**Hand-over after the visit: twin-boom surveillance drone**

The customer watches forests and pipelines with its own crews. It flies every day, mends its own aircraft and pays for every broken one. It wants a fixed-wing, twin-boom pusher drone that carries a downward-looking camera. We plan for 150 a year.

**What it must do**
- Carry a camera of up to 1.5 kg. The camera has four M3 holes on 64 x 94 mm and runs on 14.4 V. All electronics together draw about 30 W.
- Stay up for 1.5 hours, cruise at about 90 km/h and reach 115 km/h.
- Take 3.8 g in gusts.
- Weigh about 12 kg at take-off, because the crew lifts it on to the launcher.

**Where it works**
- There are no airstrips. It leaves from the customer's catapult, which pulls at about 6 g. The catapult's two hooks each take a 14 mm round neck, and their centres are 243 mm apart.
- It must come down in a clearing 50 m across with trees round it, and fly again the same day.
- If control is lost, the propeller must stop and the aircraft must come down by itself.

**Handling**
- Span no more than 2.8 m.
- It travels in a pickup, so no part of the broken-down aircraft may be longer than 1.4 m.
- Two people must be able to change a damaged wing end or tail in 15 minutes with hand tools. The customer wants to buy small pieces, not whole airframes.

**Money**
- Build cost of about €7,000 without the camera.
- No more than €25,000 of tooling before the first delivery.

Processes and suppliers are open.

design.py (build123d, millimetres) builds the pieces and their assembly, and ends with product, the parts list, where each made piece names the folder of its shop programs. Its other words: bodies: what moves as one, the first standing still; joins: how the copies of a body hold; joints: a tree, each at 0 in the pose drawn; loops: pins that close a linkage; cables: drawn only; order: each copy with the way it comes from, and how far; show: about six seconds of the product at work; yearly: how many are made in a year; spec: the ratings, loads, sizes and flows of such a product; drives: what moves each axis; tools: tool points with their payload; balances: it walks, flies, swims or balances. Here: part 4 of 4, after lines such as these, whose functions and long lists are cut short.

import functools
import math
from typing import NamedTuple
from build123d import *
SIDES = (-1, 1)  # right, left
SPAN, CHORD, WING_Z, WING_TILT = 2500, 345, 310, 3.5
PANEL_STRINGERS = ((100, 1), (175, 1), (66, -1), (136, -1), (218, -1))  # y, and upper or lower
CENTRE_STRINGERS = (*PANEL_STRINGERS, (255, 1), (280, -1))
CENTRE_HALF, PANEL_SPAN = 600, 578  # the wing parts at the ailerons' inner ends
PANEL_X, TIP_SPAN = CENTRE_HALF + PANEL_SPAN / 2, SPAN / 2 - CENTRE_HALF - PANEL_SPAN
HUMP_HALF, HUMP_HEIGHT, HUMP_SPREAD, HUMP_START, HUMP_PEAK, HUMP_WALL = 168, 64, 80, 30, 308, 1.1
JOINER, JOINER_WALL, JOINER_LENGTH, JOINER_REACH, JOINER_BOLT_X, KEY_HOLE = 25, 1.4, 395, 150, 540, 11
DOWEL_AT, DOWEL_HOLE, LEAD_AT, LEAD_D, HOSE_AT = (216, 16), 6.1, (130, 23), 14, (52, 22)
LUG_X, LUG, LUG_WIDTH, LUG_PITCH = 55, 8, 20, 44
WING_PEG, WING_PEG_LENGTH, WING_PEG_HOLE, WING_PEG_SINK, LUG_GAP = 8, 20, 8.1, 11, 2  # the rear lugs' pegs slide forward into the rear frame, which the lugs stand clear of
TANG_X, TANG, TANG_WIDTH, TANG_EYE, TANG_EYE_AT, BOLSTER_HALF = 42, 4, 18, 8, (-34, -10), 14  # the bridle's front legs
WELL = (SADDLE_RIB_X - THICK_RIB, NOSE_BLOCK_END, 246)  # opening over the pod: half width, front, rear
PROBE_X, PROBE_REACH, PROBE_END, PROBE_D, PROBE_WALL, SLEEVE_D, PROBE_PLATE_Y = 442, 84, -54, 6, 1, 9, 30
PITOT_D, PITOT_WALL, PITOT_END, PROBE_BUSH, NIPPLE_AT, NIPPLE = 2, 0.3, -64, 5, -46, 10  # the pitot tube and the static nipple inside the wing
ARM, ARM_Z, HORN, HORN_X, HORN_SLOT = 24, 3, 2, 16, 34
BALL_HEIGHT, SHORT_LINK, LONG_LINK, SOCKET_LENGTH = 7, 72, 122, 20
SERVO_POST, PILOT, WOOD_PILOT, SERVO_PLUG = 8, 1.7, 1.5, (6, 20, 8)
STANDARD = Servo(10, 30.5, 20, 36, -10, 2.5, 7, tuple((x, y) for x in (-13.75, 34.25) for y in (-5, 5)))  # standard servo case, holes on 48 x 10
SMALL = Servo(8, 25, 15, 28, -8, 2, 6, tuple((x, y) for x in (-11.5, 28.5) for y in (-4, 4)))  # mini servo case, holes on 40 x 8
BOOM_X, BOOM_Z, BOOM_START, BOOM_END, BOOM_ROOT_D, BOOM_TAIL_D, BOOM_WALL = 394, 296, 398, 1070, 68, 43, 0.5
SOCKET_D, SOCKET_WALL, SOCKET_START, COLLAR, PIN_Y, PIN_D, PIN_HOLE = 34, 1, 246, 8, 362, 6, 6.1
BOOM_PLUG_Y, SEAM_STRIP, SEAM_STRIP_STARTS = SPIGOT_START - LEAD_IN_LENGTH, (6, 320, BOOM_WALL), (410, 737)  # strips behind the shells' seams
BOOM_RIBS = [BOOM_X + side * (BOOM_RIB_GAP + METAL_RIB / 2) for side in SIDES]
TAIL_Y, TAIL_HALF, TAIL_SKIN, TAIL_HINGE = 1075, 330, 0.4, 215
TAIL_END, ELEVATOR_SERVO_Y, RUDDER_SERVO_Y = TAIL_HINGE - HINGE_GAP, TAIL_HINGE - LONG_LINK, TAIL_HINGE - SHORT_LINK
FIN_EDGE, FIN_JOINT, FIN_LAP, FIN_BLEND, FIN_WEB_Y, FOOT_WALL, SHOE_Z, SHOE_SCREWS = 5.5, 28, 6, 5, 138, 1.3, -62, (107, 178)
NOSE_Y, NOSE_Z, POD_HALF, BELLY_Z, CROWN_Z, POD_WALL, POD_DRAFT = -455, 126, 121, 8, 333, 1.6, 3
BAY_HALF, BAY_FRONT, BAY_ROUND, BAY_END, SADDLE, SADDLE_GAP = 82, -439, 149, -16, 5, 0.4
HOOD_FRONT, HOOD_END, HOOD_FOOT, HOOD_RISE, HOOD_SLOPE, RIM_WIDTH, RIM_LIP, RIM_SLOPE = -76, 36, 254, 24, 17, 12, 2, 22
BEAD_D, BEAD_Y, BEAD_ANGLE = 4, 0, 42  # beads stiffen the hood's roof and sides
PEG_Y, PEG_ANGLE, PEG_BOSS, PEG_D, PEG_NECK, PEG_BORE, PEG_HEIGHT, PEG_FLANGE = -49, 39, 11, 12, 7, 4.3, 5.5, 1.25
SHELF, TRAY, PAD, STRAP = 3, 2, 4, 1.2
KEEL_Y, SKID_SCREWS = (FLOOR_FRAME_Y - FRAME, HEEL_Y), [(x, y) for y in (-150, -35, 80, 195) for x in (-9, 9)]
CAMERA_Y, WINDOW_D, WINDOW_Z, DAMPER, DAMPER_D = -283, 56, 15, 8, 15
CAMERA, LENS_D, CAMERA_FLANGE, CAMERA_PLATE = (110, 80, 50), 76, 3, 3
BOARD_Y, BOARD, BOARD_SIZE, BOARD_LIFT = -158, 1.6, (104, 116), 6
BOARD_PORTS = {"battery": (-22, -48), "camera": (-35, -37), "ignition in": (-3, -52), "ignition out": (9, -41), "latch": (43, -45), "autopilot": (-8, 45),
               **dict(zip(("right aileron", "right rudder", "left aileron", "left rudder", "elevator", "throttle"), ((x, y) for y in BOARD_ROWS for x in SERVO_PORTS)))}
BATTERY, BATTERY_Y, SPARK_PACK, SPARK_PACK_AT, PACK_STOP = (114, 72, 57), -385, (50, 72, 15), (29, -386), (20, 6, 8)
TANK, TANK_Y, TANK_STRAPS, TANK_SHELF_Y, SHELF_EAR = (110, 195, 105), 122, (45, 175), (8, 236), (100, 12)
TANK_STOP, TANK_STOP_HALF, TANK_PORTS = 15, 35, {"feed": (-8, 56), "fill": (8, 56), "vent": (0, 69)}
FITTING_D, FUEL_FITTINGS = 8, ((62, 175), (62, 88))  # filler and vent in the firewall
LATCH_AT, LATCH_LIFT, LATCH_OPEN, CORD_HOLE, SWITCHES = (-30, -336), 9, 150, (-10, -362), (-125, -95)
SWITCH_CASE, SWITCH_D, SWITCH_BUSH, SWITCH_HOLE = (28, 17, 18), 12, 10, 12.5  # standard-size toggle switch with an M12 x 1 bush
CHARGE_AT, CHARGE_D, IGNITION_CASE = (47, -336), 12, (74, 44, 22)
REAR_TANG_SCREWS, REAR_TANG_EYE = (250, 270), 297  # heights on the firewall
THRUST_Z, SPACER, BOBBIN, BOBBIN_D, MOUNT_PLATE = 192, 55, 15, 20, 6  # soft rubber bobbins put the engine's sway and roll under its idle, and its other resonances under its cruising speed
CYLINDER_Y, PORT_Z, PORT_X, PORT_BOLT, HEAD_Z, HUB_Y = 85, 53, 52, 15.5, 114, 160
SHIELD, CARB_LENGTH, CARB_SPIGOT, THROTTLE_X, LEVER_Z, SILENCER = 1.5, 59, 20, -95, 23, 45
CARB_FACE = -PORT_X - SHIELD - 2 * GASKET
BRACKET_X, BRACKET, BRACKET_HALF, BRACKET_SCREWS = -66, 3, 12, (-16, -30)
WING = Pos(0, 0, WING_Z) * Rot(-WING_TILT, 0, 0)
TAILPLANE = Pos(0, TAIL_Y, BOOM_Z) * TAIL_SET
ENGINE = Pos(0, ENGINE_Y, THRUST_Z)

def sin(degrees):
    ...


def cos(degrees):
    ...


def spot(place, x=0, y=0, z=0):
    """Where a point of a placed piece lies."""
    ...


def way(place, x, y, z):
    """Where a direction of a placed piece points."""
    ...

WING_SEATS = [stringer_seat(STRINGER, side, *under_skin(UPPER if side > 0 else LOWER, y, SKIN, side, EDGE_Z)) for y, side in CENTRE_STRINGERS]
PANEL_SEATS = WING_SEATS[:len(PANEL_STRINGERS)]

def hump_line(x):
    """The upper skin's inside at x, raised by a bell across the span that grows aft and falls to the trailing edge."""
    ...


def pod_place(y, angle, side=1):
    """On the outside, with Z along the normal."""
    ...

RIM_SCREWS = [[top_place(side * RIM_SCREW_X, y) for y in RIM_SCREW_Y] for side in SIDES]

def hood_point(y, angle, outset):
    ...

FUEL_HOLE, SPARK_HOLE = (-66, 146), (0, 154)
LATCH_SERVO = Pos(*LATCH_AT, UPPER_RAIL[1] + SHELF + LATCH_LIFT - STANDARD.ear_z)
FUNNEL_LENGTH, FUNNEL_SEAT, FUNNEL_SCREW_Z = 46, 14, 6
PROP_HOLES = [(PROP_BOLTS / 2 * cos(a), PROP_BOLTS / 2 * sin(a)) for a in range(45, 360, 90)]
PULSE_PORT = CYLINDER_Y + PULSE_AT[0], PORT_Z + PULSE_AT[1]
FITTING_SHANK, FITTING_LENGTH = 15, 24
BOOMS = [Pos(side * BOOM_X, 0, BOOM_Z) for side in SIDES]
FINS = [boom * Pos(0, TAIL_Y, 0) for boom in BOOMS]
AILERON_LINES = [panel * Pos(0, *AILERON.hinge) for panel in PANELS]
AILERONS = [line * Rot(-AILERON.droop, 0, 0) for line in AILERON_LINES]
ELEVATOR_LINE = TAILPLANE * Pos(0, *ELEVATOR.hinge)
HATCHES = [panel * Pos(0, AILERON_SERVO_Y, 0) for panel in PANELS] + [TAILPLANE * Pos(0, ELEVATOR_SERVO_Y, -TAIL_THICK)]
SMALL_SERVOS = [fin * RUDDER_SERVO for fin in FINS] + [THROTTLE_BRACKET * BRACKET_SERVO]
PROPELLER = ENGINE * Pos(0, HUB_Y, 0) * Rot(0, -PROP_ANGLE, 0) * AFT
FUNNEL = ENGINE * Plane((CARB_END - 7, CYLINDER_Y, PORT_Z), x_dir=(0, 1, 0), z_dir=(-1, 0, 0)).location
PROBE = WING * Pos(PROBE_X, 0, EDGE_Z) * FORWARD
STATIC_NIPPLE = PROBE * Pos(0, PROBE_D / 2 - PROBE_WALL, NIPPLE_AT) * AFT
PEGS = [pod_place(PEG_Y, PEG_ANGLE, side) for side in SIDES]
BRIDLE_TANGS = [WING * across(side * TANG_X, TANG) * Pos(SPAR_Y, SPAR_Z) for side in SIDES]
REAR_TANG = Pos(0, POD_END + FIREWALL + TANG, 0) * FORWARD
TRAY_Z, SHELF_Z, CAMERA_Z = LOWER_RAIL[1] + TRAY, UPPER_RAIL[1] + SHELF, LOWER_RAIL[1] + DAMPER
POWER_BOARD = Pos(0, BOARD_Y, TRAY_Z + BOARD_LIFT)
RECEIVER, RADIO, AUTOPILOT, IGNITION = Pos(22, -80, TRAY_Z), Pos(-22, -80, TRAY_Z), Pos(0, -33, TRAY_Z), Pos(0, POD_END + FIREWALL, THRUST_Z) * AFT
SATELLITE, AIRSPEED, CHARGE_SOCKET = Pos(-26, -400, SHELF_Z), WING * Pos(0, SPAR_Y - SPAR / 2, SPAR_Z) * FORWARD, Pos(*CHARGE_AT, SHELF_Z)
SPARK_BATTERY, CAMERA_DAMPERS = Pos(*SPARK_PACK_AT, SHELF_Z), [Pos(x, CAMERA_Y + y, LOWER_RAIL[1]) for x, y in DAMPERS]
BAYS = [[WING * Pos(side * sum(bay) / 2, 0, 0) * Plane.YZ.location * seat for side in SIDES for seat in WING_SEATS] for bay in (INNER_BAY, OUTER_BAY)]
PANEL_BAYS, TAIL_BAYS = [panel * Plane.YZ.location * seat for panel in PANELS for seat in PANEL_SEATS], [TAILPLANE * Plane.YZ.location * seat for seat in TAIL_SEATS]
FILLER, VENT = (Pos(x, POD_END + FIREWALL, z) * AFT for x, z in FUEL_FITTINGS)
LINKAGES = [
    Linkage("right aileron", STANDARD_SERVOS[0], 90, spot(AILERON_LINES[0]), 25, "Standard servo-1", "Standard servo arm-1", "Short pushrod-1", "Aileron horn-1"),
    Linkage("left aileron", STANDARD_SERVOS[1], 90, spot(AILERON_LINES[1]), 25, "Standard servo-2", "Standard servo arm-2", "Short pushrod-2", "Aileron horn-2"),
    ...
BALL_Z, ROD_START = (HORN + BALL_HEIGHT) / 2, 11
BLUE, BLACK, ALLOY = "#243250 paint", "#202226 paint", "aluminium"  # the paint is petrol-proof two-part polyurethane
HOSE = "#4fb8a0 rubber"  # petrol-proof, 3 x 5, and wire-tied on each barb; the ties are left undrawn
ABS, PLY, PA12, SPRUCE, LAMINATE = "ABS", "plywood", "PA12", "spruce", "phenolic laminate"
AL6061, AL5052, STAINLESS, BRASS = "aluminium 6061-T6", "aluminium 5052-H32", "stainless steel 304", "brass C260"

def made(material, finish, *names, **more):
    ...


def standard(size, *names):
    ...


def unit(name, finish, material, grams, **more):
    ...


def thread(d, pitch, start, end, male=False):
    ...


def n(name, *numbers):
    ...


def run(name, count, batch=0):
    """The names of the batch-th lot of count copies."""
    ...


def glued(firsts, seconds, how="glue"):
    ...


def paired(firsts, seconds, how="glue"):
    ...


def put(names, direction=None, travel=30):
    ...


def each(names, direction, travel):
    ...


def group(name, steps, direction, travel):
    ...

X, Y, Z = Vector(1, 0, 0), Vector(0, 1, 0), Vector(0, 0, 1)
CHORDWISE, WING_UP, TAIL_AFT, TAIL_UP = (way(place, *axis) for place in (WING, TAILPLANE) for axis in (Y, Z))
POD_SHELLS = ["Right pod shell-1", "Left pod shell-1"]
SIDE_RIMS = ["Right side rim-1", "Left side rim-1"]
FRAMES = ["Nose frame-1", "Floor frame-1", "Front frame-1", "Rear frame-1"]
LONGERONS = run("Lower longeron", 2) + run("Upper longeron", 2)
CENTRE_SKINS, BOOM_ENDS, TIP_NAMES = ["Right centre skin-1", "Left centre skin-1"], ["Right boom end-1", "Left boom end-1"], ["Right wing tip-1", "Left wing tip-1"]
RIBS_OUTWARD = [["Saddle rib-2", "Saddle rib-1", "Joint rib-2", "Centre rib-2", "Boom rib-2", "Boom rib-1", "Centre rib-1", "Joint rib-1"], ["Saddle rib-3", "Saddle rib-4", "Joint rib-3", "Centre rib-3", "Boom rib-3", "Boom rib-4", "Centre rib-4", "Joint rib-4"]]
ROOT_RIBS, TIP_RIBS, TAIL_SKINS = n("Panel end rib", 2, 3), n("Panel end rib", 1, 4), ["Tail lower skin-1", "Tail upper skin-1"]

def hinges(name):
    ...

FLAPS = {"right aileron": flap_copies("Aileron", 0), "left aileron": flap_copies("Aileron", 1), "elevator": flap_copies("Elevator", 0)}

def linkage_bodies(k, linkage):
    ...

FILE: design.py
def linkage_joints(linkage):
    name, axis, limits = linkage.name, linkage.axis(), [-linkage.limit, linkage.limit]
    pivot = spot(linkage.ends()[1]) - way(linkage.arm_place(), ARM, 0, 0) if name in FLAPS else linkage.pivot
    return [{"name": name, "type": "hinge", "on": "airframe", "moves": name, "at": pivot, "axis": axis, "range": limits},
            {"name": name + " arm", "type": "hinge", "on": "airframe", "moves": name + " arm", "at": spot(linkage.servo), "axis": axis},
            {"name": name + " rod", "type": "hinge", "on": name + " arm", "moves": name + " rod", "at": spot(linkage.ends()[0], z=BALL_Z), "axis": axis}]


def flap_joins(name, carrier, blocks, skins):
    spar, core, upper, lower = FLAPS[name]
    fixed, moving = hinges(name)
    return glued(spar, core + upper + lower + moving) + glued(upper + lower, core) + glued(upper, lower) + paired(core, moving) + glued(carrier, fixed + blocks + skins) + paired(blocks, fixed) + glued(blocks, skins)


def stringer_joins(stringers, ribs, upper, lower):
    return glued(stringers, ribs) + paired(stringers, [upper if side > 0 else lower for _, side in CENTRE_STRINGERS])


def centre_joins(k):
    ribs, boom_ribs, plates, collars = RIBS_OUTWARD[k], run("Boom rib", 2, k), run("Socket plate", 2, k), run("Rib collar", 2, k)
    upper, lower, socket, skins = n("Upper fairing", k + 1), n("Lower fairing", k + 1), n("Boom socket", k + 1), (CENTRE_SKINS[k], "Centre lower skin-1")
    return (glued(ribs, ["Centre spar-1", "Rear spar-1", "Centre leading edge-1", "Centre lower skin-1"]) + glued(ribs[2:], [CENTRE_SKINS[k]]) + glued(ribs[2:3], n("Hump")) + glued(ribs[:1], [ribs[1], "Nose block-1"]) + glued(plates, boom_ribs + socket)
            + paired(collars, boom_ribs) + glued(collars + n("Bridle tang", k + 1), n("Centre spar"))
            + stringer_joins(run("Inner stringer", len(WING_SEATS), k), [ribs[3]], *skins) + stringer_joins(run("Outer stringer", len(WING_SEATS), k), [ribs[6]], *skins)
            + glued(socket, n("Boom receptacle", k + 1)) + glued([ribs[-1]], n("Panel receptacle", k + 1)) + glued(upper, [CENTRE_SKINS[k]] + lower) + glued(lower, n("Centre lower skin")))


def panel_joins(k):
    ribs, webs, spar = run("Panel rib", 4, k) + run("Panel end rib", 2, k), run("Spar web", 2, k), n("Panel hinge spar", k + 1)
    upper, lower, nose = n("Panel upper skin", k + 1), n("Panel lower skin", k + 1), n("Panel leading edge", k + 1)
    return (glued(ribs, webs + spar + nose + upper + lower) + glued(nose, upper + lower) + stringer_joins(run("Panel stringer", len(PANEL_SEATS), k), ribs, *upper, *lower)
            + glued(n("Joiner", k + 1), webs + n("Joiner nut", k + 1) + n("Joiner nose", k + 1)) + glued(lower, n("Hatch frame", k + 1))
            + glued([ROOT_RIBS[k]], n("Dowel", k + 1) + n("Panel plug", k + 1)) + glued([TIP_RIBS[k]], [TIP_NAMES[k]]) + flap_joins(LINKAGES[k].name, spar, run("Panel hinge block", 4, k), upper + lower))


def boom_joins(k):
    formers, rudder = n("Boom collar", k + 1) + n("Boom ring", k + 1) + [BOOM_ENDS[k]], LINKAGES[2 + k]
    return (glued(n("Boom tube", k + 1), formers[1:]) + glued(n("Boom spigot", k + 1), formers[:1] + n("Boom tube", k + 1) + n("Spigot nose", k + 1)) + glued(n("Spigot nose", k + 1), n("Boom plug", k + 1))
            + glued(run("Boom shell", 2, k), formers + run("Seam strip", 4, k)) + glued([BOOM_ENDS[k]], n("Servo connector", 4 + k))
            + glued([BOOM_ENDS[k]], n("Fin", k + 1) + hinges(rudder.name)[0][:1]) + glued(n("Fin", k + 1), hinges(rudder.name)[0][1:]) + glued([rudder.lever], hinges(rudder.name)[1]))


def link_steps(k):
    linkage = LINKAGES[k]
    sockets = [put(names, way(end, -1, 0, 0), 15) for e, end in enumerate(linkage.ends(), 2 * k + 1) for names in (n("Rod nut", e), n("Link socket", e) + n("Link ball", e))]
    return [*group(linkage.name + " pushrod", [put([linkage.rod]), *sockets], linkage.axis(), 12), put(run("Link screw", 2, k), linkage.axis(), 18), {"put": run("Link nut", 2, k), "path": [linkage.axis() * -7.5, way(linkage.arm_place(), 70, 0, 0) - Y * 50]}]


def flap_steps(k, place, line):
    name = LINKAGES[k].name
    spar, core, upper, lower = FLAPS[name]
    steps = [put(spar), put(core, way(place, 0, 1, 0)), put(upper, way(place, 0, 0, 1)), put(lower, way(place, 0, 1, -0.2), 60), put(sum(hinges(name), []), way(place, 0, -1, 0))]
    return group(name, steps, way(line, 0, 1, 0), 40)


def hatch_steps(h):
    up = way(HATCHES[h], 0, 0, 1)
    steps = [put(n("Servo hatch", h + 1)), put(n("Standard servo", h + 1) + n("Standard servo arm", h + 1), up, 45), put(run("Servo screw", 4, h), X, 12), put(n("Servo connector", h + 1), up, 15)]
    return [*group(f"servo hatch {h + 1}", steps, -up, 40), put(run("Hatch screw", 4, h), -up, 12)]


def stringer_steps(names, places):
    return [put([name], way(place, 0, 1, 0), 12) for name, place in zip(names, places)]


def centre_steps():
    steps = [put(n("Centre spar")), *(put([name], X * side, CENTRE_HALF) for k, side in enumerate(SIDES) for name in n("Spar block", k + 1) + n("Bridle tang", k + 1)),
             put(RIBS_OUTWARD[0][:1], -X, 540), put(n("Rear spar"), X, 700), put(RIBS_OUTWARD[1][:1], X, 540)]
    for k, side in enumerate(SIDES):  # the boom's pin clocks each socket in its ribs until the epoxy has set
        socket = [put(n("Boom socket", k + 1)), *each(n("Socket plate", 2 * k + 1), -Y, 12), *each(n("Socket plate", 2 * k + 2), Y, 15), put(n("Boom receptacle", k + 1), -Y, 20)]
        steps += [*each(RIBS_OUTWARD[k][1:5], X * side, 540), put(run("Rib collar", 2, k), X * side, 240), *group(f"boom socket {k + 1}", socket, X * side, 240), *each(RIBS_OUTWARD[k][5:], X * side, 190),
                  put(run("Rib grommet", 2, k), X * side, 10), put(n("Panel receptacle", k + 1), X * side, 15)]
    count = 2 * len(WING_SEATS)
    return steps + [
        *stringer_steps(run("Inner stringer", count), BAYS[0]), *stringer_steps(run("Outer stringer", count), BAYS[1]),
        put(run("Wing lug", 2), -CHORDWISE), put(run("Peg lug", 2), CHORDWISE), put(run("Wing peg", 2), -CHORDWISE, 15), put(n("Lug washer", 1, 2), CHORDWISE, 5), put(n("Lug washer", 3, 4), -CHORDWISE, 5),
        put(run("Front lug screw", 2), CHORDWISE, 42), put(run("Rear lug screw", 2), -CHORDWISE, 18), put(n("Foam pad", 8), -CHORDWISE, 20), put(n("Airspeed sensor"), -CHORDWISE, 20),
        put(n("Probe plate"), -CHORDWISE, 45), put(n("Nose block"), -CHORDWISE), put(n("Centre leading edge"), -CHORDWISE), put(n("Probe sleeve"), -CHORDWISE, 45),
        *group("probe", [put(n("Pitot tube")), put(n("Probe bush", 1), CHORDWISE, 20), put(n("Probe"), -CHORDWISE, 150), put(n("Probe bush", 2), -CHORDWISE, 10)], -CHORDWISE, 75), put(n("Static nipple"), WING_UP, 10),
        put(n("Centre lower skin"), -WING_UP, 60), put(CENTRE_SKINS, WING_UP, 60), put(n("Hump"), WING_UP, 60), put(run("Upper fairing", 2), Z, 50), put(run("Lower fairing", 2), -Z, 50)]


def panel_steps(k):
    out, ribs, stringers = X * SIDES[k], run("Panel rib", 4, k)[::SIDES[k]], stringer_steps(run("Panel stringer", len(PANEL_SEATS), k), PANEL_BAYS)
    upper, lower = ([step for step, (_, side) in zip(stringers, PANEL_STRINGERS) if side == skin] for skin in (1, -1))
    steps = [put(n("Joiner", k + 1)), put(n("Joiner nut", k + 1), -out, 105), put(n("Joiner nose", k + 1), -out, 12), put(n("Spar web", 2 * k + 1), -CHORDWISE), put(n("Spar web", 2 * k + 2), CHORDWISE),
             *each([ROOT_RIBS[k], *ribs, TIP_RIBS[k]], out, 590), put(n("Panel leading edge", k + 1), -CHORDWISE), *lower,
             put(n("Panel hinge spar", k + 1), CHORDWISE), put(run("Panel hinge block", 4, k), -CHORDWISE, 10), put(n("Panel lower skin", k + 1), -WING_UP, 40), put(n("Hatch frame", k + 1), WING_UP, 50), *upper,
             put(n("Dowel", k + 1) + n("Panel plug", k + 1), -out, 20), put(n("Panel upper skin", k + 1), WING_UP, 50), put([TIP_NAMES[k]], out, 20),
             *flap_steps(k, AILERONS[k], AILERON_LINES[k]), *hatch_steps(k), *link_steps(k)]
    return [*group(f"wing panel {k + 1}", steps, out, JOINER_REACH + 20), put(n("Joiner bolt", k + 1), -WING_UP, 25)]


def boom_steps(k):
    rudder = LINKAGES[2 + k]
    steps = [put(n("Boom tube", k + 1)), put(n("Boom ring", k + 1), Y, 450), put([BOOM_ENDS[k]], Y, 120), put(n("Fin", k + 1), Z), put(n("Boom shell", 2 * k + 1), -X, 40),
             put(run("Seam strip", 4, k), X, 40), put(n("Boom collar", k + 1), -Y, 20), put(n("Boom shell", 2 * k + 2), X, 40), put([rudder.case, rudder.arm], -Z, 40), put(run("Rudder servo screw", 4, k), -Z, 20),
             *group(rudder.name, [put([rudder.lever]), put(sum(hinges(rudder.name), []), -Y)], Y, 30), *link_steps(2 + k)]
    return [*group(f"boom {k + 1}", steps, X * SIDES[k], 50), put(n("Tail screw", k + 1), TAIL_UP, 40), put(n("Tail nut", k + 1), -TAIL_UP, 12)]


def tail_steps():
    return [put(n("Tail spar")), put(n("Tail spar plug", 1), -X, 40), put(n("Tail spar plug", 2), X, 40), *each(n("Tail rib", 3, 2, 1), -X, 330), *each(n("Tail rib", 4, 5, 6), X, 330),
            put(n("Tail leading edge"), -TAIL_AFT), *stringer_steps(run("Tail stringer", 2), TAIL_BAYS), put(n("Tail hinge spar"), TAIL_AFT), put(run("Tail hinge block", 4), -TAIL_AFT, 10),
            put(n("Tail lower skin"), -TAIL_UP), put(n("Hatch frame", 3), TAIL_UP), put(n("Tail upper skin"), TAIL_UP), *flap_steps(4, ELEVATOR_LINE, ELEVATOR_LINE), *boom_steps(0), *boom_steps(1)]


def spigot_steps(k):
    """The plug is mated and the spigot pinned before their epoxy sets, which clocks both."""
    steps = [put(n("Boom spigot", k + 1)), put(n("Spigot nose", k + 1), -Y, 12), put(n("Boom plug", k + 1), -Y, 20)]
    return [*group(f"spigot {k + 1}", steps, Y, 150), put(n("Boom pin", k + 1), X * SIDES[k], 80), put(n("Pin clip", k + 1), Z, 15)]


def shoe_steps(k):
    return [put(n("Servo connector", 4 + k), -Z), put(n(("Right", "Left")[k] + " fin shoe"), -Z), put(run("Shoe screw", 2, k), -Z, 45)]


def pod_steps():
    outward = way(pod_place(SWITCHES[0], 0), 0, 0, 1)
    tray = [put(n("Tray")), put(run("Board standoff", 4), Z), put(run("Board nut", 4), -Z), put(run("Foam pad", 4), Z), put(n("Receiver") + n("Telemetry radio") + n("Autopilot"), Z)]
    deck = [put(n("Nose deck")), put(n("Latch keeper"), Z), put(n("Latch servo") + n("Latch arm"), Z, 40), put(run("Latch screw", 4), -Z, 25),
            *({"put": run("Latch nut", 2, k), "path": [Z * 6.5, X * side * 30]} for k, side in enumerate(SIDES)),
            put(n("Latch cam"), Z, 10), put(n("Cam screw"), Z, 15), put(n("Cam nut"), -Z, 8), put(n("Charge socket"), Z, 20), put(n("Charge socket nut"), -Z, 20), put(n("Foam pad", 7), Z), put(n("Satellite receiver"), Z),
            put(run("Pack stop", 2), Z), put(n("Ignition battery"), Z), {"put": n("Ignition battery strap"), "in_place": "tied"}]
    return [
        put(n("Firewall")), put(run("Firewall grommet", 2), Y, 15), put(n("Fuel filler") + n("Fuel vent"), Y), put(run("Fuel fitting nut", 2), -Y, 20),
        put(run("Engine spacer", 4), Y), put(run("Firewall washer", 4), -Y, 10), put(run("Firewall screw", 4), -Y), put(run("Engine bobbin", 4), Y, 15),
        put(n("Throttle bracket") + n("Rear tang"), Y), put(run("Bracket screw", 2) + run("Tang screw", 2), Y), put(run("Bracket washer", 2) + run("Tang washer", 2), -Y, 10), put(run("Bracket nut", 2) + run("Tang nut", 2), -Y, 12),
        put(LONGERONS, -Y, 20), put(run("Side plate", 2), -Y, 20), put(n("Launch bar"), X, 200), put(n("Rear frame"), -Y, 660), {"put": n("Tank shelf"), "path": [Y * -25, Z * 40]}, put(run("Tank stop", 2), Z, 20),
        put(n("Front frame"), -Y, 500), put(n("Floor frame"), -Z, 20), put(n("Nose frame"), -Y, 70), put(n("Keel"), -Z, 25), put(n("Battery shelf"), Z, 20),
        put(run("Camera damper", 4), Z, 25), put(run("Damper washer", 4), -Z, 12), put(run("Damper nut", 4), -Z, 12), put(POD_SHELLS[:1], -X, 130), put(n("Frame doubler"), X, 240), put(POD_SHELLS[1:], X, 130), put(n("Tape patch"), -X), put(n("Switch label"), X),
        put(n("Skid"), -Z), put(run("Skid screw", len(SKID_SCREWS)), -Z), *(put(n("Launch stud", k + 1), X * side) for k, side in enumerate(SIDES)), put(n("Window ring"), Z, 280), put(n("Window"), Z, 280),
        {"put": run("Switch", 2), "path": [outward * -100, Z * 180]}, put(run("Switch nut", 2), outward, 20),
        put(n("Small servo", 3) + n("Small servo arm", 3), Z, 40), put(run("Throttle servo screw", 4), Z, 15),
        put(n("Foam pad", 5, 6), Y, 80), put(n("Ignition module"), Y, 80), {"put": n("Ignition module strap"), "in_place": "tied"},
        {"put": n("Battery"), "path": [Z * 22, Y * 100, Z * 180]}, {"put": run("Battery strap", 2), "in_place": "tied"},
        {"group": "avionics", "steps": tray}, {"put": ["@avionics"], "path": [Z * 24, Y * -30, Z * 260]}, put(run("Tray screw", 4), Z, 20), put(n("Power board"), Z, 260), put(run("Board screw", 4), Z, 15),
        put(n("Camera plate"), Z, 240), put(run("Damper nut", 4, 1), Z, 12), put(n("Camera"), Z, 280), put(run("Camera screw", 4), Z, 10),
        {"put": n("Tank"), "path": [Z * (TANK_STOP + 1), Y * -250, Z * 200]}, {"put": run("Tank strap", 2), "in_place": "tied"},
        {"group": "latch", "steps": deck}, {"put": ["@latch"], "path": [Z * 13, Y * 80, Z * 160]}, put(run("Deck screw", 4), Z, 15)]


def rim_steps():
    outward = [way(seat, 0, 0, 1) for seats in RIM_SCREWS for seat in seats]
    return [step for k, out in enumerate(outward, 1) for step in (put(n("Rim screw", k), out, 15), {"put": n("Rim nut", k), "path": [out * -3.5, Z * -6, X * -math.copysign(40, out.X), Z * 100]})]


def peg_steps(k):
    out = way(PEGS[k], 0, 0, 1)
    through_bay = [out * -15, Vector(-50 * SIDES[k], -50, 0), Z * 120]
    return [put(n("Cord peg", k + 1), out), put(n("Peg screw", k + 1), out, 35), *({"put": n(name, k + 1), "path": through_bay} for name in ("Peg washer", "Peg nut"))]


def engine_steps():
    steps = [put(n("Engine") + n("Crankshaft")), *each(["Inlet gasket-1", "Heat shield-1", "Inlet gasket-2"], -X, 30), put(n("Carburettor") + n("Throttle lever"), -X), put(run("Carburettor screw", 2), -X, 75), put(n("Funnel"), -X), put(n("Funnel screw"), Y, 10),
             put(n("Silencer"), X), put(run("Silencer screw", 2), X, 60), put(n("Plug cap"), Z)]
    return [*group("engine", steps, Y, 40), put(run("Engine screw", 4), Y, 18), *link_steps(5)]


def cable(d, finish, *points):
    """Each point heads from the one before toward the one after."""
    points = [Vector(p) for p in points]
    heading = lambda k: sum(((b - a).normalized() for a, b in zip(points[max(k - 1, 0):k + 1], points[max(k, 1):k + 2])), Vector()).normalized()
    return {"d": d, "finish": finish, "through": [["airframe", p, heading(k)] for k, p in enumerate(points)]}


def port(name, beside=0, rise=20):
    """A lead's first two points, on the power board."""
    x, y = BOARD_PORTS[name]
    return [spot(POWER_BOARD, x + beside, y, BOARD + z) for z in (0, rise)]


def tank_port(name):
    x, z = TANK_PORTS[name]
    return x, TANK_Y + TANK[1] / 2 + 22, SHELF_Z + z


def to_wing(x):
    """Aft over the autopilot, up between liner and tank, and into the wing ahead of the front frame. The lead comes off with the wing."""
    return [(x, -50, 112), (x, -12, 112), (x, 1, 135), (x, 4, 225), (x, 24, 270), spot(WING, x, 56, 0), spot(WING, x, 76, 4)]


def in_boom(k, x):
    return [spot(BOOMS[k], x, y, z) for y, z in ((TAIL_Y + 80, 0), (PIN_Y + 60, 8), (PIN_Y, 9), (BOOM_PLUG_Y + 14, 2))]


def through_ribs(side, lane, end):
    """Under the spar, and outboard through the ribs as far as end, in one of three lanes."""
    x, y, z = ((27, -2.2, 1.5), (21, 2.2, 1.5), (15, 0, -2.4))[lane]
    return [*to_wing(side * x), spot(WING, side * x, 116, 4), spot(WING, side * (x + 8), 132, 12), *(spot(WING, side * at, LEAD_AT[0] + y, LEAD_AT[1] + z) for at in (WELL[0] - 6, WELL[0] + 20, end - 16, end))]


def to_receptacle(k, inboard):
    """Aft between the boom ribs and under the rear spar."""
    side = SIDES[k]
    return [*(spot(WING, side * (BOOM_X - inboard), y, z) for y, z in ((146, 20), (196, 9), (226, 3.4))), spot(BOOMS[k], -side * inboard, SOCKET_START, 2.5)]


def hatch_lead(h):
    """From a servo to its connector."""
    return cable(3, "black plastic", *(spot(HATCHES[h], *at) for at in ((-17, -STANDARD.front, 13), (-14, -42, 15), (14, -44, 14), (23.5, -39, 12), (23.5, -33, SERVO_PLUG[2]))))


def hatch_loop(h):
    """From the connector, with slack that lets the hatch come out."""
    return [spot(HATCHES[h], *at) for at in ((23.5, -19, SERVO_PLUG[2]), (28, -10, 15), (38, -22, 15), (34, -46, 18))]


def wing_leads(k):
    side, aileron, rudder = SIDES[k], LINKAGES[k].name, LINKAGES[2 + k].name
    wing, fin = (lambda x, y, z: spot(WING, side * x, y, z)), (lambda *points: [spot(FINS[k], *at) for at in points])
    return [cable(3, "black plastic", *port(aileron, rise=26), *through_ribs(side, 0, BOOM_X + 40), wing(CENTRE_HALF - 12, *LEAD_AT)),
            cable(3, "black plastic", *hatch_loop(k), wing(PANEL_X - 10, *LEAD_AT), wing(PANEL_X - 46, *LEAD_AT), wing(PANEL_X - 80, *LEAD_AT), wing(CENTRE_HALF + 12, *LEAD_AT)), hatch_lead(k),
            cable(3, "black plastic", *port(rudder, rise=26), *through_ribs(side, 1, BOOM_RIBS[0] + 7), *to_receptacle(k, 0)),
            cable(2.5, "black plastic", *fin((0, 171, SHOE_Z + 10), (0, 168, -30), (0, 168, -10), (0, 156, -1), (0, 120, -2)), *in_boom(k, -2)),
            cable(2.5, "black plastic", *fin((0, RUDDER_SERVO_Y + SMALL.back, SHOE_Z + 26), (0, 160, SHOE_Z + 24), (0, 163, SHOE_Z), (0, 162, SHOE_Z - 12), (0, 166, SHOE_Z - 17), (0, 171, SHOE_Z - 10)))]


def air_hose(z, y, *start):
    """From the probe, inboard through the ribs' front holes to the airspeed sensor."""
    return cable(3.5, "clear", *start, *(spot(WING, x, y, HOSE_AT[1] + z) for x in (BOOM_RIBS[1] + 4, BOOM_RIBS[0] - 10, WELL[0] + 30, WELL[0] - 10)),
                 spot(WING, TANG_X - 4, 60, HOSE_AT[1] + 3 + z), spot(AIRSPEED, 28, 2 * z, PAD + 8), spot(AIRSPEED, 20, 2 * z, PAD + 5))


def knot():
    """Its free end is a loop for the latch."""
    turns = [(24 * cos(97 * k) * cos(23 * k) - 4, -398 + 20 * sin(97 * k), 170 + 13 * sin(61 * k) + 0.25 * 20 * sin(97 * k)) for k in range(26)]
    return cable(4, "white fabric", (*CORD_HOLE, SHELF_Z), (-10, -364, 150), (-8, -376, 160), *turns, (-22, -384, 170), (LATCH_AT[0], -372, 168), (LATCH_AT[0], -361, 152))


def rear_leg():
    """Flat webbing, which the canopy peels off. It is taped down over hump and hood in their colour"""
    over = [spot(WING, 0, p.X + 3 * (p.X > HUMP_PEAK), p.Y + 2.2) for p in hump_line(0)[:6:-1]]
    return cable(1.2, "#243250 fabric", spot(REAR_TANG, 0, REAR_TANG_EYE, TANG), *over[1:], (0, HOOD_END, 353), hood_point(BEAD_Y, 90, BEAD_D + 0.6), (0, BAY_END - 3, 333), (0, -25, 323), (0, -26, 314))


SWITCH_BACKS = [spot(pod_place(y, 0), z=-POD_WALL - SWITCH_CASE[2]) for y in SWITCHES]
CAP = ENGINE * Pos(0, CYLINDER_Y, HEAD_Z)
SMALL_SERVO, STANDARD_SERVO = "metal-gear servo 33 x 15 x 28, 6 V, 0.47 N m, with 24 mm arm", "metal-gear servo 41 x 20 x 36, 6 V, 1.96 N m, with 24 mm arm"
LATCH, MOTOR, CARB = "metal-gear servo 41 x 20 x 36, 6 V, 1.03 N m, with 24 mm arm", "single-cylinder two-stroke petrol motor 56 cm3, 4.2 kW at 7500 rpm", "diaphragm carburettor, 16 mm bore"

product = {
    "name": "Twin-boom pusher surveillance drone",
    "yearly": 150,
    "pieces": {
        **made(ABS, BLUE, "Right pod shell", "Left pod shell", inside=BLACK),
        **made(ABS, BLUE, "Hump", "Boom shell"),
        **made(PLY, BLUE, "Centre lower skin", "Right centre skin", "Left centre skin", "Panel upper skin", "Panel lower skin", "Aileron upper skin", "Aileron lower skin",
               "Tail upper skin", "Tail lower skin", "Elevator upper skin", "Elevator lower skin"),
        **made(ABS, "black plastic", "Bay liner", "Seam strip"),
        **made(PA12, BLUE, "Nose rim", "Right side rim", "Left side rim", "Hood", "Right wing tip", "Left wing tip", "Upper fairing", "Lower fairing", "Right boom end", "Left boom end", "Fin", "Right fin shoe", "Left fin shoe", "Right rudder", "Left rudder", "Servo hatch"),
        **made(PA12, "light grey plastic", "Boom collar", "Window ring", "Joiner nose", "Spigot nose"),
        **made(PA12, "black plastic", "Latch keeper", "Latch cam"),
        **made(PLY, BLACK, "Nose frame", "Front frame", "Frame doubler", "Nose deck"),
        **made(PLY, "plywood", "Rear frame", "Firewall", "Battery shelf", "Tank shelf", "Rear spar", "Centre rib", "Joint rib", "Probe plate", "Socket plate", "Panel rib", "Panel end rib", "Spar web",
               "Boom ring", "Tail rib", "Hatch frame", "Floor frame", "Side plate", "Saddle rib", "Rib collar"),
        **made(PLY, BLUE, "Aileron rib", "Elevator rib"),
        **made(SPRUCE, "spruce", "Lower longeron", "Keel", "Nose block", "Tank stop", "Inner stringer", "Outer stringer", "Panel stringer", "Tail stringer",
               "Panel hinge block", "Tail hinge block", "Aileron hinge block", "Elevator hinge block"),
        **made("beech", "beech", "Spar block", "Tail spar plug"),
        **made(SPRUCE, BLACK, "Upper longeron", "Pack stop"),
        **made(SPRUCE, BLUE, "Panel hinge spar", "Tail hinge spar", "Aileron spar", "Elevator spar", "Centre leading edge", "Panel leading edge", "Tail leading edge"),
        **made(LAMINATE, "#3c4048 plastic", "Tray", "Aileron horn", "Elevator horn"),
        **made(AL5052, "#2a2c30 anodised aluminium", "Heat shield"),
        **made(AL6061, ALLOY, "Centre spar", "Joiner", "Joiner nut", "Wing lug", "Peg lug", "Boom rib", "Camera plate", "Boom socket", "Boom spigot", "Tail spar", "Probe sleeve", "Engine spacer", "Propeller washer",
               "Launch bar", "Launch stud", "Bridle tang", "Rear tang"),
        **made(BRASS, "brass", "Pitot tube", "Static nipple", "Probe bush"),
        **made(AL6061, "#c8202c anodised aluminium", "Funnel", "Probe"),
        **made(AL6061, "#6fb8b0 anodised aluminium", "Cord peg"),
        **made(AL5052, ALLOY, "Throttle bracket"),
        **made("HDPE", "black plastic", "Skid"),
        **made("foam", "black foam", "Foam pad"),
        **made("FR4", "green", "Power board"),
        "Engine": unit(MOTOR, "#b4b9c2 paint", ALLOY, 900, threads=[thread(5, 0.8, [side * PORT_X, CYLINDER_Y + y, PORT_Z], [side * (PORT_X - 14), CYLINDER_Y + y, PORT_Z]) for side in SIDES for y in (-PORT_BOLT, PORT_BOLT)]),
        "Crankshaft": unit(MOTOR, "steel", "steel", 340, threads=[thread(5, 0.8, [*at, 0], [*at, -15]) for at in PROP_HOLES]),
        "Carburettor": unit(CARB, "#5aa89c paint", ALLOY, 132),
        "Throttle lever": unit(CARB, "steel", "steel", 8),
        "Silencer": unit("silencer for the 56 cm3 engine, with gasket", ALLOY, ALLOY, 180),
        "Inlet gasket": unit("inlet gasket for the 56 cm3 engine, petrol-proof aramid fibre 0.5 for 250 C, with pulse hole", "#5a6a58 card", "aramid fibre", 0.5),
        "Engine bobbin": unit("rubber bobbin 20 x 15, 40 Shore, 65 N/mm along and 12 N/mm across, M5 stud and M5 socket", "black rubber", "rubber NBR", 15, threads=[thread(5, 0.8, [0, 0, 0], [0, 0, -12], True), thread(5, 0.8, [0, 0, BOBBIN], [0, 0, BOBBIN - 7])]),
        "Camera damper": unit("rubber bobbin 15 x 8, 45 Shore, two M4 studs", "black rubber", "rubber NR", 6, threads=[thread(4, 0.7, [0, 0, 0], [0, 0, -18], True), thread(4, 0.7, [0, 0, DAMPER], [0, 0, DAMPER + 10], True)]),
        "Plug cap": unit("screened spark plug cap", "black rubber", "silicone", 20),
        "Ignition module": unit("potted capacitor discharge ignition 6 V 0.6 A", ALLOY, ALLOY, 120),
        "Propeller": unit("beech pusher propeller 24 x 10 inch", "#c8945a paint", "beech", 135),
        "Tank": unit("polyethylene petrol tank 2.1 l with weighted pickup, filter, and fill and vent tubes", "white plastic", "HDPE", 170),
        "Fuel filler": unit("self-closing fuel filler valve M8 x 1 for 3 mm hose", ALLOY, ALLOY, 4, threads=[thread(FITTING_D, 1, [0, 0, 0], [0, 0, -FITTING_SHANK], True)]),
        "Fuel vent": unit("fuel vent nipple M8 x 1 for 3 mm hose", ALLOY, ALLOY, 3, threads=[thread(FITTING_D, 1, [0, 0, 0], [0, 0, -FITTING_SHANK], True)]),
        "Charge socket": unit("keyed 4-way panel socket M12 x 1, 5 A", "steel", "brass", 7, threads=[thread(CHARGE_D, 1, [0, 0, 0], [0, 0, -10], True)]),
        "Standard servo": unit(STANDARD_SERVO, "black plastic", "PA6", 47),
        "Standard servo arm": unit(STANDARD_SERVO, ALLOY, ALLOY, 5),
        "Small servo": unit(SMALL_SERVO, "black plastic", "PA6", 19),
        "Small servo arm": unit(SMALL_SERVO, ALLOY, ALLOY, 3),
        "Latch servo": unit(LATCH, "black plastic", "PA6", 44),
        "Latch arm": unit(LATCH, ALLOY, ALLOY, 5),
        "Fixed hinge leaf": unit("nylon pin hinge 4.7 x 48", "black plastic", "PA6", 0.5),
        "Moving hinge leaf": unit("nylon pin hinge 4.7 x 48", "black plastic", "PA6", 0.5),
        "Link ball": unit("ball link M3", "brass", "brass", 0.7),
        "Link socket": unit("ball link M3", "black plastic", "PA6", 0.6, threads=[thread(3, 0.5, [SOCKET_LENGTH, 0, 0], [8, 0, 0])]),
        "Boom tube": unit("roll-wrapped carbon tube 33 x 32 x 765", "black plastic", "carbon fibre", 61),
        "Boom pin": unit("stainless clevis pin 6 x 75, grooved for a DIN 6799 clip", "stainless steel", STAINLESS, 18),
        "Boom plug": unit("keyed 6-way blind-mating plug, 5 A, 14 mm", "black plastic", "PA6", 4),
        "Boom receptacle": unit("keyed 6-way receptacle with floating contacts, 5 A, with 32 mm flange", "black plastic", "PA6", 10),
        "Panel plug": unit("keyed 3-way blind-mating plug, 5 A, 14 mm", "black plastic", "PA6", 3),
        "Panel receptacle": unit("keyed 3-way receptacle with floating contacts, 5 A, 14 mm", "black plastic", "PA6", 3),
        "Servo connector": unit("keyed and latched 3-way in-line connector pair, 5 A", "black plastic", "PA6", 1.2),
        "Battery": unit("lithium-ion pack 4S3P of 21700 cells, 14.4 V 15 Ah, with protection, balancing and thermistor", "blue plastic", "PVC", 890),

        "Ignition battery": unit("NiMH pack 6 V 2.5 Ah with 4 A resettable fuse", "black plastic", "PVC", 150),
        "Autopilot": unit("autopilot 7 to 28 V 2.5 W with gyros, accelerometers, barometer, compass and a 5 V 2 A outlet", "dark grey plastic", ABS, 75),
        "Receiver": unit("control receiver 5 V 0.5 W with built-in antenna", "black plastic", ABS, 17),
        "Telemetry radio": unit("telemetry radio 5 V 4 W with stub antenna", ALLOY, ALLOY, 30),
        "Satellite receiver": unit("satellite receiver 5 V 0.5 W", "black plastic", ABS, 33),
        "Airspeed sensor": unit("airspeed and altitude sensor 5 V 0.05 W with total and static ports", "black plastic", ABS, 6),
        "Camera": unit("survey camera 14.4 V 10 W with zoom lens, serial control port, video transmitter and mounting flange", "dark grey paint", ALLOY, 1350),
        "Window": unit("glass disc 62 x 2", "clear", "glass", 15),
        "Switch": unit("sealed toggle switch 15 A with locking lever", "steel", "steel", 25, threads=[thread(SWITCH_D, 1, [0, 0, -1], [0, 0, SWITCH_BUSH], True)]),
        "Parachute": unit("ripstop parachute 3.1 m with lines, spring pilot chute and bag", "#cfe0d6 fabric", "fabric", 700),
        "Tape patch": unit("adhesive tape 45 x 70", "#eef0dc plastic", "PET", 1),
        "Switch label": unit("printed and laminated adhesive label 45 x 25: IGNITION OFF WHENEVER THE AIRCRAFT STANDS ON ITS SKID", "#f0c830 plastic", "PET", 0.5),
        "Firewall grommet": unit("grommet 10 x 14 x 17 for a 9 mm wall", "black rubber", "rubber NBR", 1.5),
        "Rib grommet": unit("grommet 10 x 14 x 17 for a 2 mm wall", "black rubber", "rubber NBR", 0.7),
        "Board standoff": unit("hexagon standoff M3 x 6, male and female", "brass", "brass", 1.3, threads=[thread(3, 0.5, [0, 0, BOARD_LIFT], [0, 0, 0.8]), thread(3, 0.5, [0, 0, 0], [0, 0, -7], True)]),
        "Battery strap": unit("hook-and-loop strap 16 x 330", "black fabric", "fabric", 5),
        "Ignition battery strap": unit("hook-and-loop strap 16 x 200", "black fabric", "fabric", 3),
        "Ignition module strap": unit("hook-and-loop strap 16 x 280", "black fabric", "fabric", 4),
        "Tank strap": unit("hook-and-loop strap 16 x 480", "black fabric", "fabric", 7),
        **standard("TAPPING 2.2x9.5", "Tray screw", "Deck screw", "Liner screw", "Shoe screw", "Hatch screw", "Servo screw", "Rudder servo screw"),
        **standard("WOOD 3x20", "Skid screw"),
        **standard("ISO7045 M2.5x6", "Throttle servo screw"),
        **standard("ISO7045 M2.5x8", "Rim screw"),
        **standard("ISO7045 M2.5x20", "Latch screw"),
        **standard("ISO4762 M3x6", "Camera screw", "Board screw"),
        **standard("ISO4762 M3x12", "Cam screw"),
        **standard("ISO4762 M3x14", "Link screw"),
        **standard("ISO4762 M4x20", "Bracket screw", "Tang screw"),
        **standard("ISO7380 M4x25", "Peg screw"),
        **standard("ISO7380 M4x30", "Tail screw"),
        **standard("ISO4762 M5x12", "Engine screw"),
        **standard("ISO4762 M5x16", "Rear lug screw", "Joiner bolt"),
        **standard("ISO4762 M5x20", "Firewall screw"),
        **standard("ISO4762 M5x40", "Front lug screw", "Propeller bolt"),
        **standard("ISO4762 M5x55", "Silencer screw"),
        **standard("ISO4762 M5x70", "Carburettor screw"),
        **standard("ISO4762 M6x25", "Front wing bolt"),
        **standard("ISO4026 M3x4", "Funnel screw"),
        **standard("ROD M3x50", "Short pushrod"),
        **standard("ROD M3x100", "Long pushrod"),
        **standard("ISO4032 M3", "Rod nut"),
        **standard("ISO10511 M2.5", "Latch nut", "Rim nut"),
        **standard("ISO10511 M3", "Board nut", "Link nut", "Cam nut"),
        **standard("ISO10511 M4", "Peg nut", "Damper nut", "Tail nut", "Bracket nut", "Tang nut"),
        **standard("ISO4035 M8x1", "Fuel fitting nut"),
        **standard("ISO4035 M12x1", "Charge socket nut", "Switch nut"),
        **standard("ISO7089 M4", "Peg washer", "Damper washer"),
        **dict.fromkeys(("Tang washer", "Bracket washer"), unit("large washer ISO 7093, 4.3 x 12 x 1", "zinc steel", "steel", 0.8)),
        **dict.fromkeys(("Lug washer", "Firewall washer"), unit("large washer ISO 7093, 5.3 x 15 x 1.2", "zinc steel", "steel", 1.5)),
        "Wing washer": unit("large washer ISO 7093, 6.4 x 18 x 1.6", "zinc steel", "steel", 2.8),
        **standard("ISO2338 6x30", "Dowel"),
        **standard("ISO2338 8x20", "Wing peg"),
        **standard("DIN6799 5", "Pin clip"),
    },
    "bodies": {
        "airframe": ["Firewall-1"],
        "propeller": ["Crankshaft-1", "Propeller-1", "Propeller washer-1", *run("Propeller bolt", 4)],
        "latch": ["Latch arm-1", "Latch cam-1", "Cam screw-1", "Cam nut-1"],
        **{name: copies for k, linkage in enumerate(LINKAGES) for name, copies in linkage_bodies(k, linkage).items()},
    },
    "joins": [
        *glued(n("Centre leading edge"), CENTRE_SKINS + ["Centre lower skin-1", "Hump-1", "Nose block-1", "Probe sleeve-1"]), *glued(CENTRE_SKINS + n("Hump"), n("Centre lower skin")), *paired(n("Boom shell", 1, 3), n("Boom shell", 2, 4)),
        [*POD_SHELLS, "glue"],  # glass tape, laid from inside, backs this seam and the frames' edges
        *glued(POD_SHELLS, FRAMES + ["Firewall-1", "Keel-1", "Nose rim-1", "Window ring-1"]), *paired(POD_SHELLS, SIDE_RIMS), *glued(n("Keel"), FRAMES[1:]),
        *glued(n("Frame doubler"), n("Front frame")),  # waxed bolts line up its holes with the frame's, and clamp it until the epoxy has set
        *glued(LONGERONS, [FRAMES[0], *FRAMES[2:], "Firewall-1"]), *glued(LONGERONS[:2], n("Floor frame")),
        *glued(run("Side plate", 2), ["Firewall-1", "Rear frame-1", "Launch bar-1"]), *paired(run("Side plate", 2), LONGERONS[2:]), *glued(n("Launch bar"), run("Launch stud", 2)),
        *glued(n("Tank shelf"), LONGERONS[2:]), *glued(n("Battery shelf"), LONGERONS[:2]), ["Window-1", "Window ring-1", "glue"], ["Tape patch-1", POD_SHELLS[0], "glue"], ["Switch label-1", POD_SHELLS[1], "glue"],
        *paired(run("Foam pad", 8), ["Tray-1"] * 4 + ["Firewall-1"] * 2 + ["Nose deck-1", "Centre spar-1"]),
        *paired(run("Foam pad", 8), ["Receiver-1", "Telemetry radio-1", *n("Autopilot", 1, 1), *n("Ignition module", 1, 1), "Satellite receiver-1", "Airspeed sensor-1"]),
        # The straps close by hook and loop
        *glued(run("Battery strap", 2), ["Battery-1", "Battery shelf-1"], "tie"), *glued(n("Ignition battery strap"), ["Ignition battery-1", "Nose deck-1"], "tie"),
        *glued(n("Ignition module strap"), ["Ignition module-1", "Firewall-1"], "tie"), *glued(run("Tank strap", 2), ["Tank-1", "Tank shelf-1"], "tie"),
        ["Parachute-1", "Bay liner-1", "rests"],  # its bridle ties it to the three tangs
        ["Plug cap-1", "Engine-1", "press"],  # pushed on by hand, and held by its boot and a spring clip
        # Thread locker holds these screws (on the engine a grade for 230 C), and they can be undone; wing and joiner bolts have a nylon patch
        *paired(run("Engine bobbin", 4) + run("Firewall screw", 4), run("Engine spacer", 4) * 2), *paired(run("Engine screw", 4), run("Engine bobbin", 4)),
        *glued(run("Carburettor screw", 2) + run("Silencer screw", 2), n("Engine")), ["Funnel screw-1", "Funnel-1", "glue"],
        *glued(run("Propeller bolt", 4), n("Crankshaft")), *paired(run("Front lug screw", 2) + run("Rear lug screw", 2), run("Wing lug", 2) + run("Peg lug", 2)),
        *glued(run("Throttle servo screw", 4), n("Throttle bracket")), *glued(run("Camera screw", 4), n("Camera plate")), *paired(run("Board screw", 4), run("Board standoff", 4)),
        # Epoxy
        *glued(run("Tank stop", 2), n("Tank shelf")), *glued(run("Pack stop", 2), n("Nose deck")), *paired(run("Wing peg", 2), run("Peg lug", 2)), *paired(run("Servo connector", 3), run("Servo hatch", 3)),
        *glued(n("Nose block"), n("Centre lower skin") + n("Hump")), *glued(run("Tail spar plug", 2), n("Tail spar")),
        *centre_joins(0), *centre_joins(1), *glued(run("Spar block", 2), n("Centre spar")), *glued(n("Probe plate"), ["Boom rib-4", "Centre rib-4", "Probe sleeve-1"]),
        *glued(n("Probe"), ["Probe sleeve-1", "Static nipple-1", *run("Probe bush", 2)]), *glued(n("Pitot tube"), run("Probe bush", 2)),
        *panel_joins(0), *panel_joins(1), *boom_joins(0), *boom_joins(1),
        *glued(run("Tail rib", 6), ["Tail spar-1", "Tail hinge spar-1", "Tail leading edge-1", *run("Tail stringer", 2), *TAIL_SKINS]), *glued(n("Tail leading edge"), TAIL_SKINS), *paired(run("Tail stringer", 2), TAIL_SKINS),
        ["Hatch frame-3", "Tail lower skin-1", "glue"], *flap_joins("elevator", n("Tail hinge spar"), run("Tail hinge block", 4), TAIL_SKINS),
    ],
    "joints": [
        {"name": "propeller", "type": "hinge", "on": "airframe", "moves": "propeller", "at": spot(PROPELLER), "axis": Y},
        *(joint for linkage in LINKAGES for joint in linkage_joints(linkage)),
        {"name": "latch", "type": "hinge", "on": "airframe", "moves": "latch", "at": spot(LATCH_SERVO), "axis": Z, "range": [0, 90]},
    ],
    "loops": [{"between": [k.name + " rod", k.name], "at": spot(k.ends()[1], z=BALL_Z), "axis": k.axis()} for k in LINKAGES],
    "drives": [
        {"joint": "propeller", "by": ["Engine-1", "Crankshaft-1"], "rated": 5.3, "peak": 5.8, "speed": 45000},
        *({"joint": k.name, "by": [k.case, k.arm], **(dict(rated=1.0, peak=1.96, speed=400) if k.case.startswith("Standard") else dict(rated=0.24, peak=0.47, speed=600))} for k in LINKAGES),
        {"joint": "latch", "by": ["Latch servo-1", "Latch arm-1"], "rated": 0.5, "peak": 1.03, "speed": 315},
    ],
    "tools": [{"on": "Camera plate-1", "at": [0, CAMERA_Y, CAMERA_Z], "payload_kg": 1.5}],
    # It flies, and balances at 46% of the chord with the tank empty and at 45% with it full. The neutral point is at 57%, and at 52% when the booms bend at 32 m/s.
    # The least payload is 1.2 kg: a lighter camera is made up with steel plates on the camera's screws.
    "balances": True,
    # 14.4 V, 15 A fuse F1: battery > main switch > power board J1. F5 and J4 feed the camera (0.7 A), F6 and J5 the autopilot (0.6 A), and F2 to F4 the converters.
    # 6 V, 5 A, three times: U1 feeds right aileron and right rudder (J6, J7), U2 left aileron and left rudder (J8, J9), U3 elevator and throttle (J10, J11).
    # Each rail takes 3.3 + 1.2 A at stall. The autopilot gives the pulses, and commands the camera by a serial lead.
    # 5 V, 2 A, from the autopilot's outlet: receiver, radio, satellite receiver and airspeed sensor, 1 A in all, each by its own lead.
    # 6 V, 4 A, apart from these: ignition battery > stop switch > BT1. From there the opto-isolated switch Q1, the transistor Q2 in series with it and J3 feed the ignition module (0.6 A), with its timing sensor and plug lead,
    # and F7 and J12 feed the latch servo (1.4 A at stall). U6 passes the autopilot's pulses on to that servo, and opens the latch by itself a second after they stop.
    # U6 also holds Q2 on, but only while the pulses come, 50 a second: after 0.1 s without one it lets Q2 go, and once it has opened the latch Q2 stays off.
    # The stop switch, the autopilot, U6 or a loss of control power cuts the spark; such a loss also frees the parachute.
    # Both packs are charged in place through the socket on the nose deck.
    "cables": [
        cable(3, "red plastic", (BATTERY[0] / 2, -366, 90), (72, -358, 90), (78, -338, 90), (78, -220, 100), (88, -150, 130), SWITCH_BACKS[0] - Z * 3),
        cable(3, "red plastic", *port("battery", -5, 26), (10, -196, 114), (60, -150, 114), (84, -125, 116), (90, -125, 146), SWITCH_BACKS[0] + Z * 3),
        cable(3, "black plastic", *port("battery"), (-50, -212, 104), (-72, -240, 96), (-78, -338, 90), (-72, -358, 90), (-BATTERY[0] / 2, -366, 90)),
        cable(2, "red plastic", spot(SPARK_BATTERY, SPARK_PACK[0] / 2, 16, 9), (72, -364, 143), (84, -340, 142), (90, -250, 140), (94, -130, 142), SWITCH_BACKS[1] - Z * 3),
        cable(2, "red plastic", *port("ignition in"), (20, -186, 108), (60, -120, 108), (84, -96, 112), (92, -95, 146), SWITCH_BACKS[1] + Z * 3),
        cable(2, "black plastic", *port("ignition in", -2.5), (20, -218, 106), (70, -226, 110), (86, -260, 130), (81, -340, 138), (70, -360, 139), spot(SPARK_BATTERY, SPARK_PACK[0] / 2, 20, 5)),
        cable(2.5, "black plastic", *port("latch"), (58, -220, 102), (64, -250, 102), (62, -324, 102), (44, -335, 100), (14, -336, 106), spot(LATCH_SERVO, STANDARD.front, 0, -30)),
        cable(3, "red plastic", *port("ignition out", rise=28), (46, -150, 104), (50, -20, 100), (-30, 200, 92), (-34, 300, 110), (-12, 334, 146), (-2, 352, SPARK_HOLE[1]), (-2, 371, SPARK_HOLE[1]), (-4, 381, 160), spot(IGNITION, -4, 22, 18)),
        cable(2.5, "black plastic", *port("throttle", rise=26), (54, -130, 102), (55, -20, 100), (-24, 200, 92), (-28, 300, 108), (-6, 334, 142), (2, 352, SPARK_HOLE[1] - 1), (2, 371, SPARK_HOLE[1] - 1), (-8, 392, 146), (-50, 404, 142),
              (BRACKET_X, 410, 160), spot(SMALL_SERVOS[2], 12, 0, -SMALL.height)),
        cable(3, "black plastic", *port("camera"), (-40, -216, 102), (-42, CAMERA_Y + CAMERA[1] / 2, 104)),
        cable(2, "grey plastic", spot(AUTOPILOT, -41, -16, 12), (-54, -62, 90), (-56, -120, 104), (-44, -200, 114), (-32, CAMERA_Y + CAMERA[1] / 2, 114)),
        cable(5, "grey plastic", *port("autopilot"), (-4, -92, 106), (0, -56, 106), spot(AUTOPILOT, 0, -8, PAD + 16)),
        cable(2, "black plastic", spot(RECEIVER, 0, 13, 11), spot(AUTOPILOT, 22, -25, 11)),
        cable(2, "black plastic", spot(RADIO, 0, 13, 11), spot(AUTOPILOT, -22, -25, 11)),
        cable(2.5, "black plastic", spot(AUTOPILOT, -41, -8, 12), (-62, -52, 88), (-84, -110, 115), (-88, -250, 134), (-82, -345, 141), (-62, -380, 142), spot(SATELLITE, -19, 11, PAD + 6)),
        cable(2.5, "black plastic", spot(AUTOPILOT, -8, 8, PAD + 16), (-8, -20, 106), *to_wing(-8)[2:-1], spot(AIRSPEED, -20, -4, PAD + 12), spot(AIRSPEED, -14, 0, PAD + 5)),
        air_hose(-2, HOSE_AT[0] + 2, spot(PROBE, z=PITOT_END), spot(WING, PROBE_X - 4, 74, 15), spot(WING, PROBE_X - 14, 68, 19)),
        air_hose(2, HOSE_AT[0] - 2, spot(STATIC_NIPPLE, z=NIPPLE), spot(WING, PROBE_X - 6, 47, 31)),
        cable(3, "red plastic", spot(CHARGE_SOCKET, -1.5, 0, -14), (44, -338, 108), (42, BATTERY_Y + BATTERY[1] / 2, 104)),
        cable(3, "red plastic", spot(CHARGE_SOCKET, 1.5, 0, -14), (54, -332, 109), (76, -330, 110), (80, -334, 136), (72, -352, 146), spot(SPARK_BATTERY, SPARK_PACK[0] / 2, 28, 11)),
        *wing_leads(0), *wing_leads(1),
        cable(3, "black plastic", *port("elevator", rise=26), *through_ribs(-1, 2, BOOM_RIBS[0] + 6), *to_receptacle(0, 6)),
        cable(3, "black plastic", *hatch_loop(2), *(spot(TAILPLANE, x, y, z) for x, y, z in ((0, 50, 7), (-34, 54, 6), (-46, 62, 3), (-190, 90, 3), (-TAIL_HALF + 20, 146, 3))),
              *(spot(TAILPLANE, x - BOOM_X, y, 1) for x, y in ((26, 146), (12, 145), (4, 128))), *in_boom(0, 3)), hatch_lead(2),
        cable(6, "black rubber", spot(IGNITION, -18, -22, 16), (-18, 386, 240), (-26, 430, 262), (-24, 454, 306), spot(CAP, -28, -40, 12), spot(CAP, -38, 0, 12), spot(CAP, -36, 28, 18), spot(CAP, -16, 18, 33)),
        cable(2.5, "black plastic", spot(IGNITION, 14, 22, 18), (12, 390, 152), (6, 430, 140), (0, 470, 138), (0, 540, 146), spot(ENGINE, 0, 128, -30)),
        cable(5, HOSE, tank_port("fill"), (18, 275, 188), (56, 315, 177), spot(FILLER, z=-FITTING_LENGTH)),
        cable(5, HOSE, tank_port("vent"), (4, 266, 208), (20, 282, 248), (48, 296, 222), (50, 302, 150), (58, 314, 98), spot(VENT, z=-FITTING_LENGTH)),  # looped above the tank, so that it can't siphon
        cable(5, HOSE, tank_port("feed"), (-20, 270, 186), (-58, 325, 156), (FUEL_HOLE[0], 350, FUEL_HOLE[1]), (FUEL_HOLE[0], 372, FUEL_HOLE[1]), (-92, 430, 180), (-84, 466, 226), spot(ENGINE, THROTTLE_X + 13, CYLINDER_Y - 33, PORT_Z - 15)),
        # The bridle's three legs straddle the centre of gravity, and their lengths hang the aircraft level on its skid. The parachute is the usual way down.
        *(cable(5, "#c8b060 fabric", spot(tang, TANG_EYE_AT[0] - TANG_WIDTH / 2, TANG_EYE_AT[1], TANG / 2), spot(WING, side * TANG_X, 38, 0), spot(WING, side * TANG_X, 10, -6), (side * 32, -10, 288), (side * 20, -20, 262))
          for side, tang in zip(SIDES, BRIDLE_TANGS)),
        rear_leg(),
        cable(2, "white fabric", spot(PEGS[0], 0, 0, PEG_BOSS + 3), *(spot(pod_place(y, angle, -1), z=lift) for y, angle, lift in ((-75, 31, 6), (-92, 18, 2), (-60, 11, 2), (-15, 5, 2)))),
        knot(),
    ],
    "order": [
        *pod_steps(),
        {"group": "centre wing", "steps": centre_steps()}, {"put": ["@centre wing"], "path": [CHORDWISE * (WING_PEG_LENGTH - LUG), WING_UP * 80]},
        put(run("Wing washer", 2), -CHORDWISE, 10), put(run("Front wing bolt", 2), -CHORDWISE, 29), put(n("Bay liner"), Z, 200), put(run("Liner screw", 4), Z, 15),
        {"put": n("Hood"), "path": [Y * -50, Z * 100]}, put(n("Nose rim"), Z), put(SIDE_RIMS, Z), *rim_steps(),
        *peg_steps(0), *peg_steps(1),
        *engine_steps(),
        # The tail goes on the pinned spigots wet, so that the pins line up. Cords draw the plugs' leads through the booms to the servos' connectors.
        *spigot_steps(0), *spigot_steps(1), *group("tail", tail_steps(), Y, 110), *hatch_steps(2), *link_steps(4), *shoe_steps(0), *shoe_steps(1),
        *panel_steps(0), *panel_steps(1),
        # The propeller is bolted on so that the engine's compression stops it level, clear of the ground
        put(n("Propeller"), Y, 40), put(n("Propeller washer"), Y, 15), put(run("Propeller bolt", 4), Y, 45),
        put(n("Parachute"), Z, 220),
    ],
    "show": [
        {"move": {"latch": 90, "throttle": -37.5, "propeller": 360}, "seconds": 1, "steady": True},
        {"move": {"throttle": 37.5, "elevator": 20, "propeller": 1440}, "seconds": 1, "steady": True},
        {"move": {"right aileron": 25, "left aileron": -25, "right rudder": 25, "left rudder": 25, "elevator": 5, "propeller": 2880}, "seconds": 1.2, "steady": True},
        {"move": {"right aileron": -25, "left aileron": 25, "right rudder": -25, "left rudder": -25, "elevator": -20, "propeller": 4320}, "seconds": 1.4, "steady": True},
        {"move": {"right aileron": 0, "left aileron": 0, "right rudder": 0, "left rudder": 0, "elevator": 0, "throttle": -37.5, "propeller": 5040}, "seconds": 1, "steady": True},
        {"move": {"latch": 0, "throttle": 0}, "seconds": 0.6},
    ],
    "spec": {
        "grams": 12000, "size": [SPAN, None, None], "volts": 14.4, "watts": 30, "run_hours": 1.5,
        "flows": [
            {"of": "air", "bar": 0.5, "in": spot(FUNNEL, z=FUNNEL_LENGTH - 4), "out": spot(ENGINE, 10 - PORT_X, CYLINDER_Y, PORT_Z), "open": {"throttle": 37.5}, "bore": 4},  # past the throttle's shaft to the cylinder
            {"of": "air", "bar": 0.5, "in": spot(ENGINE, 10 - PORT_X, *PULSE_PORT), "out": spot(ENGINE, CARB_FACE - 10, *PULSE_PORT), "bore": 2},  # the crankcase's pulse, to the fuel pump
        ],
        "loads": [
            {"on": "Engine-1", "newtons": 130, "way": -Y},  # static thrust
            {"on": "Launch stud-1", "newtons": 440, "way": -Y},  # half of a 6 g launch
            {"on": "Bridle tang-1", "newtons": 550, "way": -Y},  # half of the parachute's opening at 32 m/s
            {"on": "Rear tang-1", "newtons": 500, "way": Z},  # its share as the aircraft swings under the canopy
            {"on": "Joiner-2", "newtons": 130, "way": Z},  # an outer panel's lift at 3.8 g
            {"on": "Left boom end-1", "newtons": 50, "way": -Z},  # half of the tail's load
        ],
    },
}
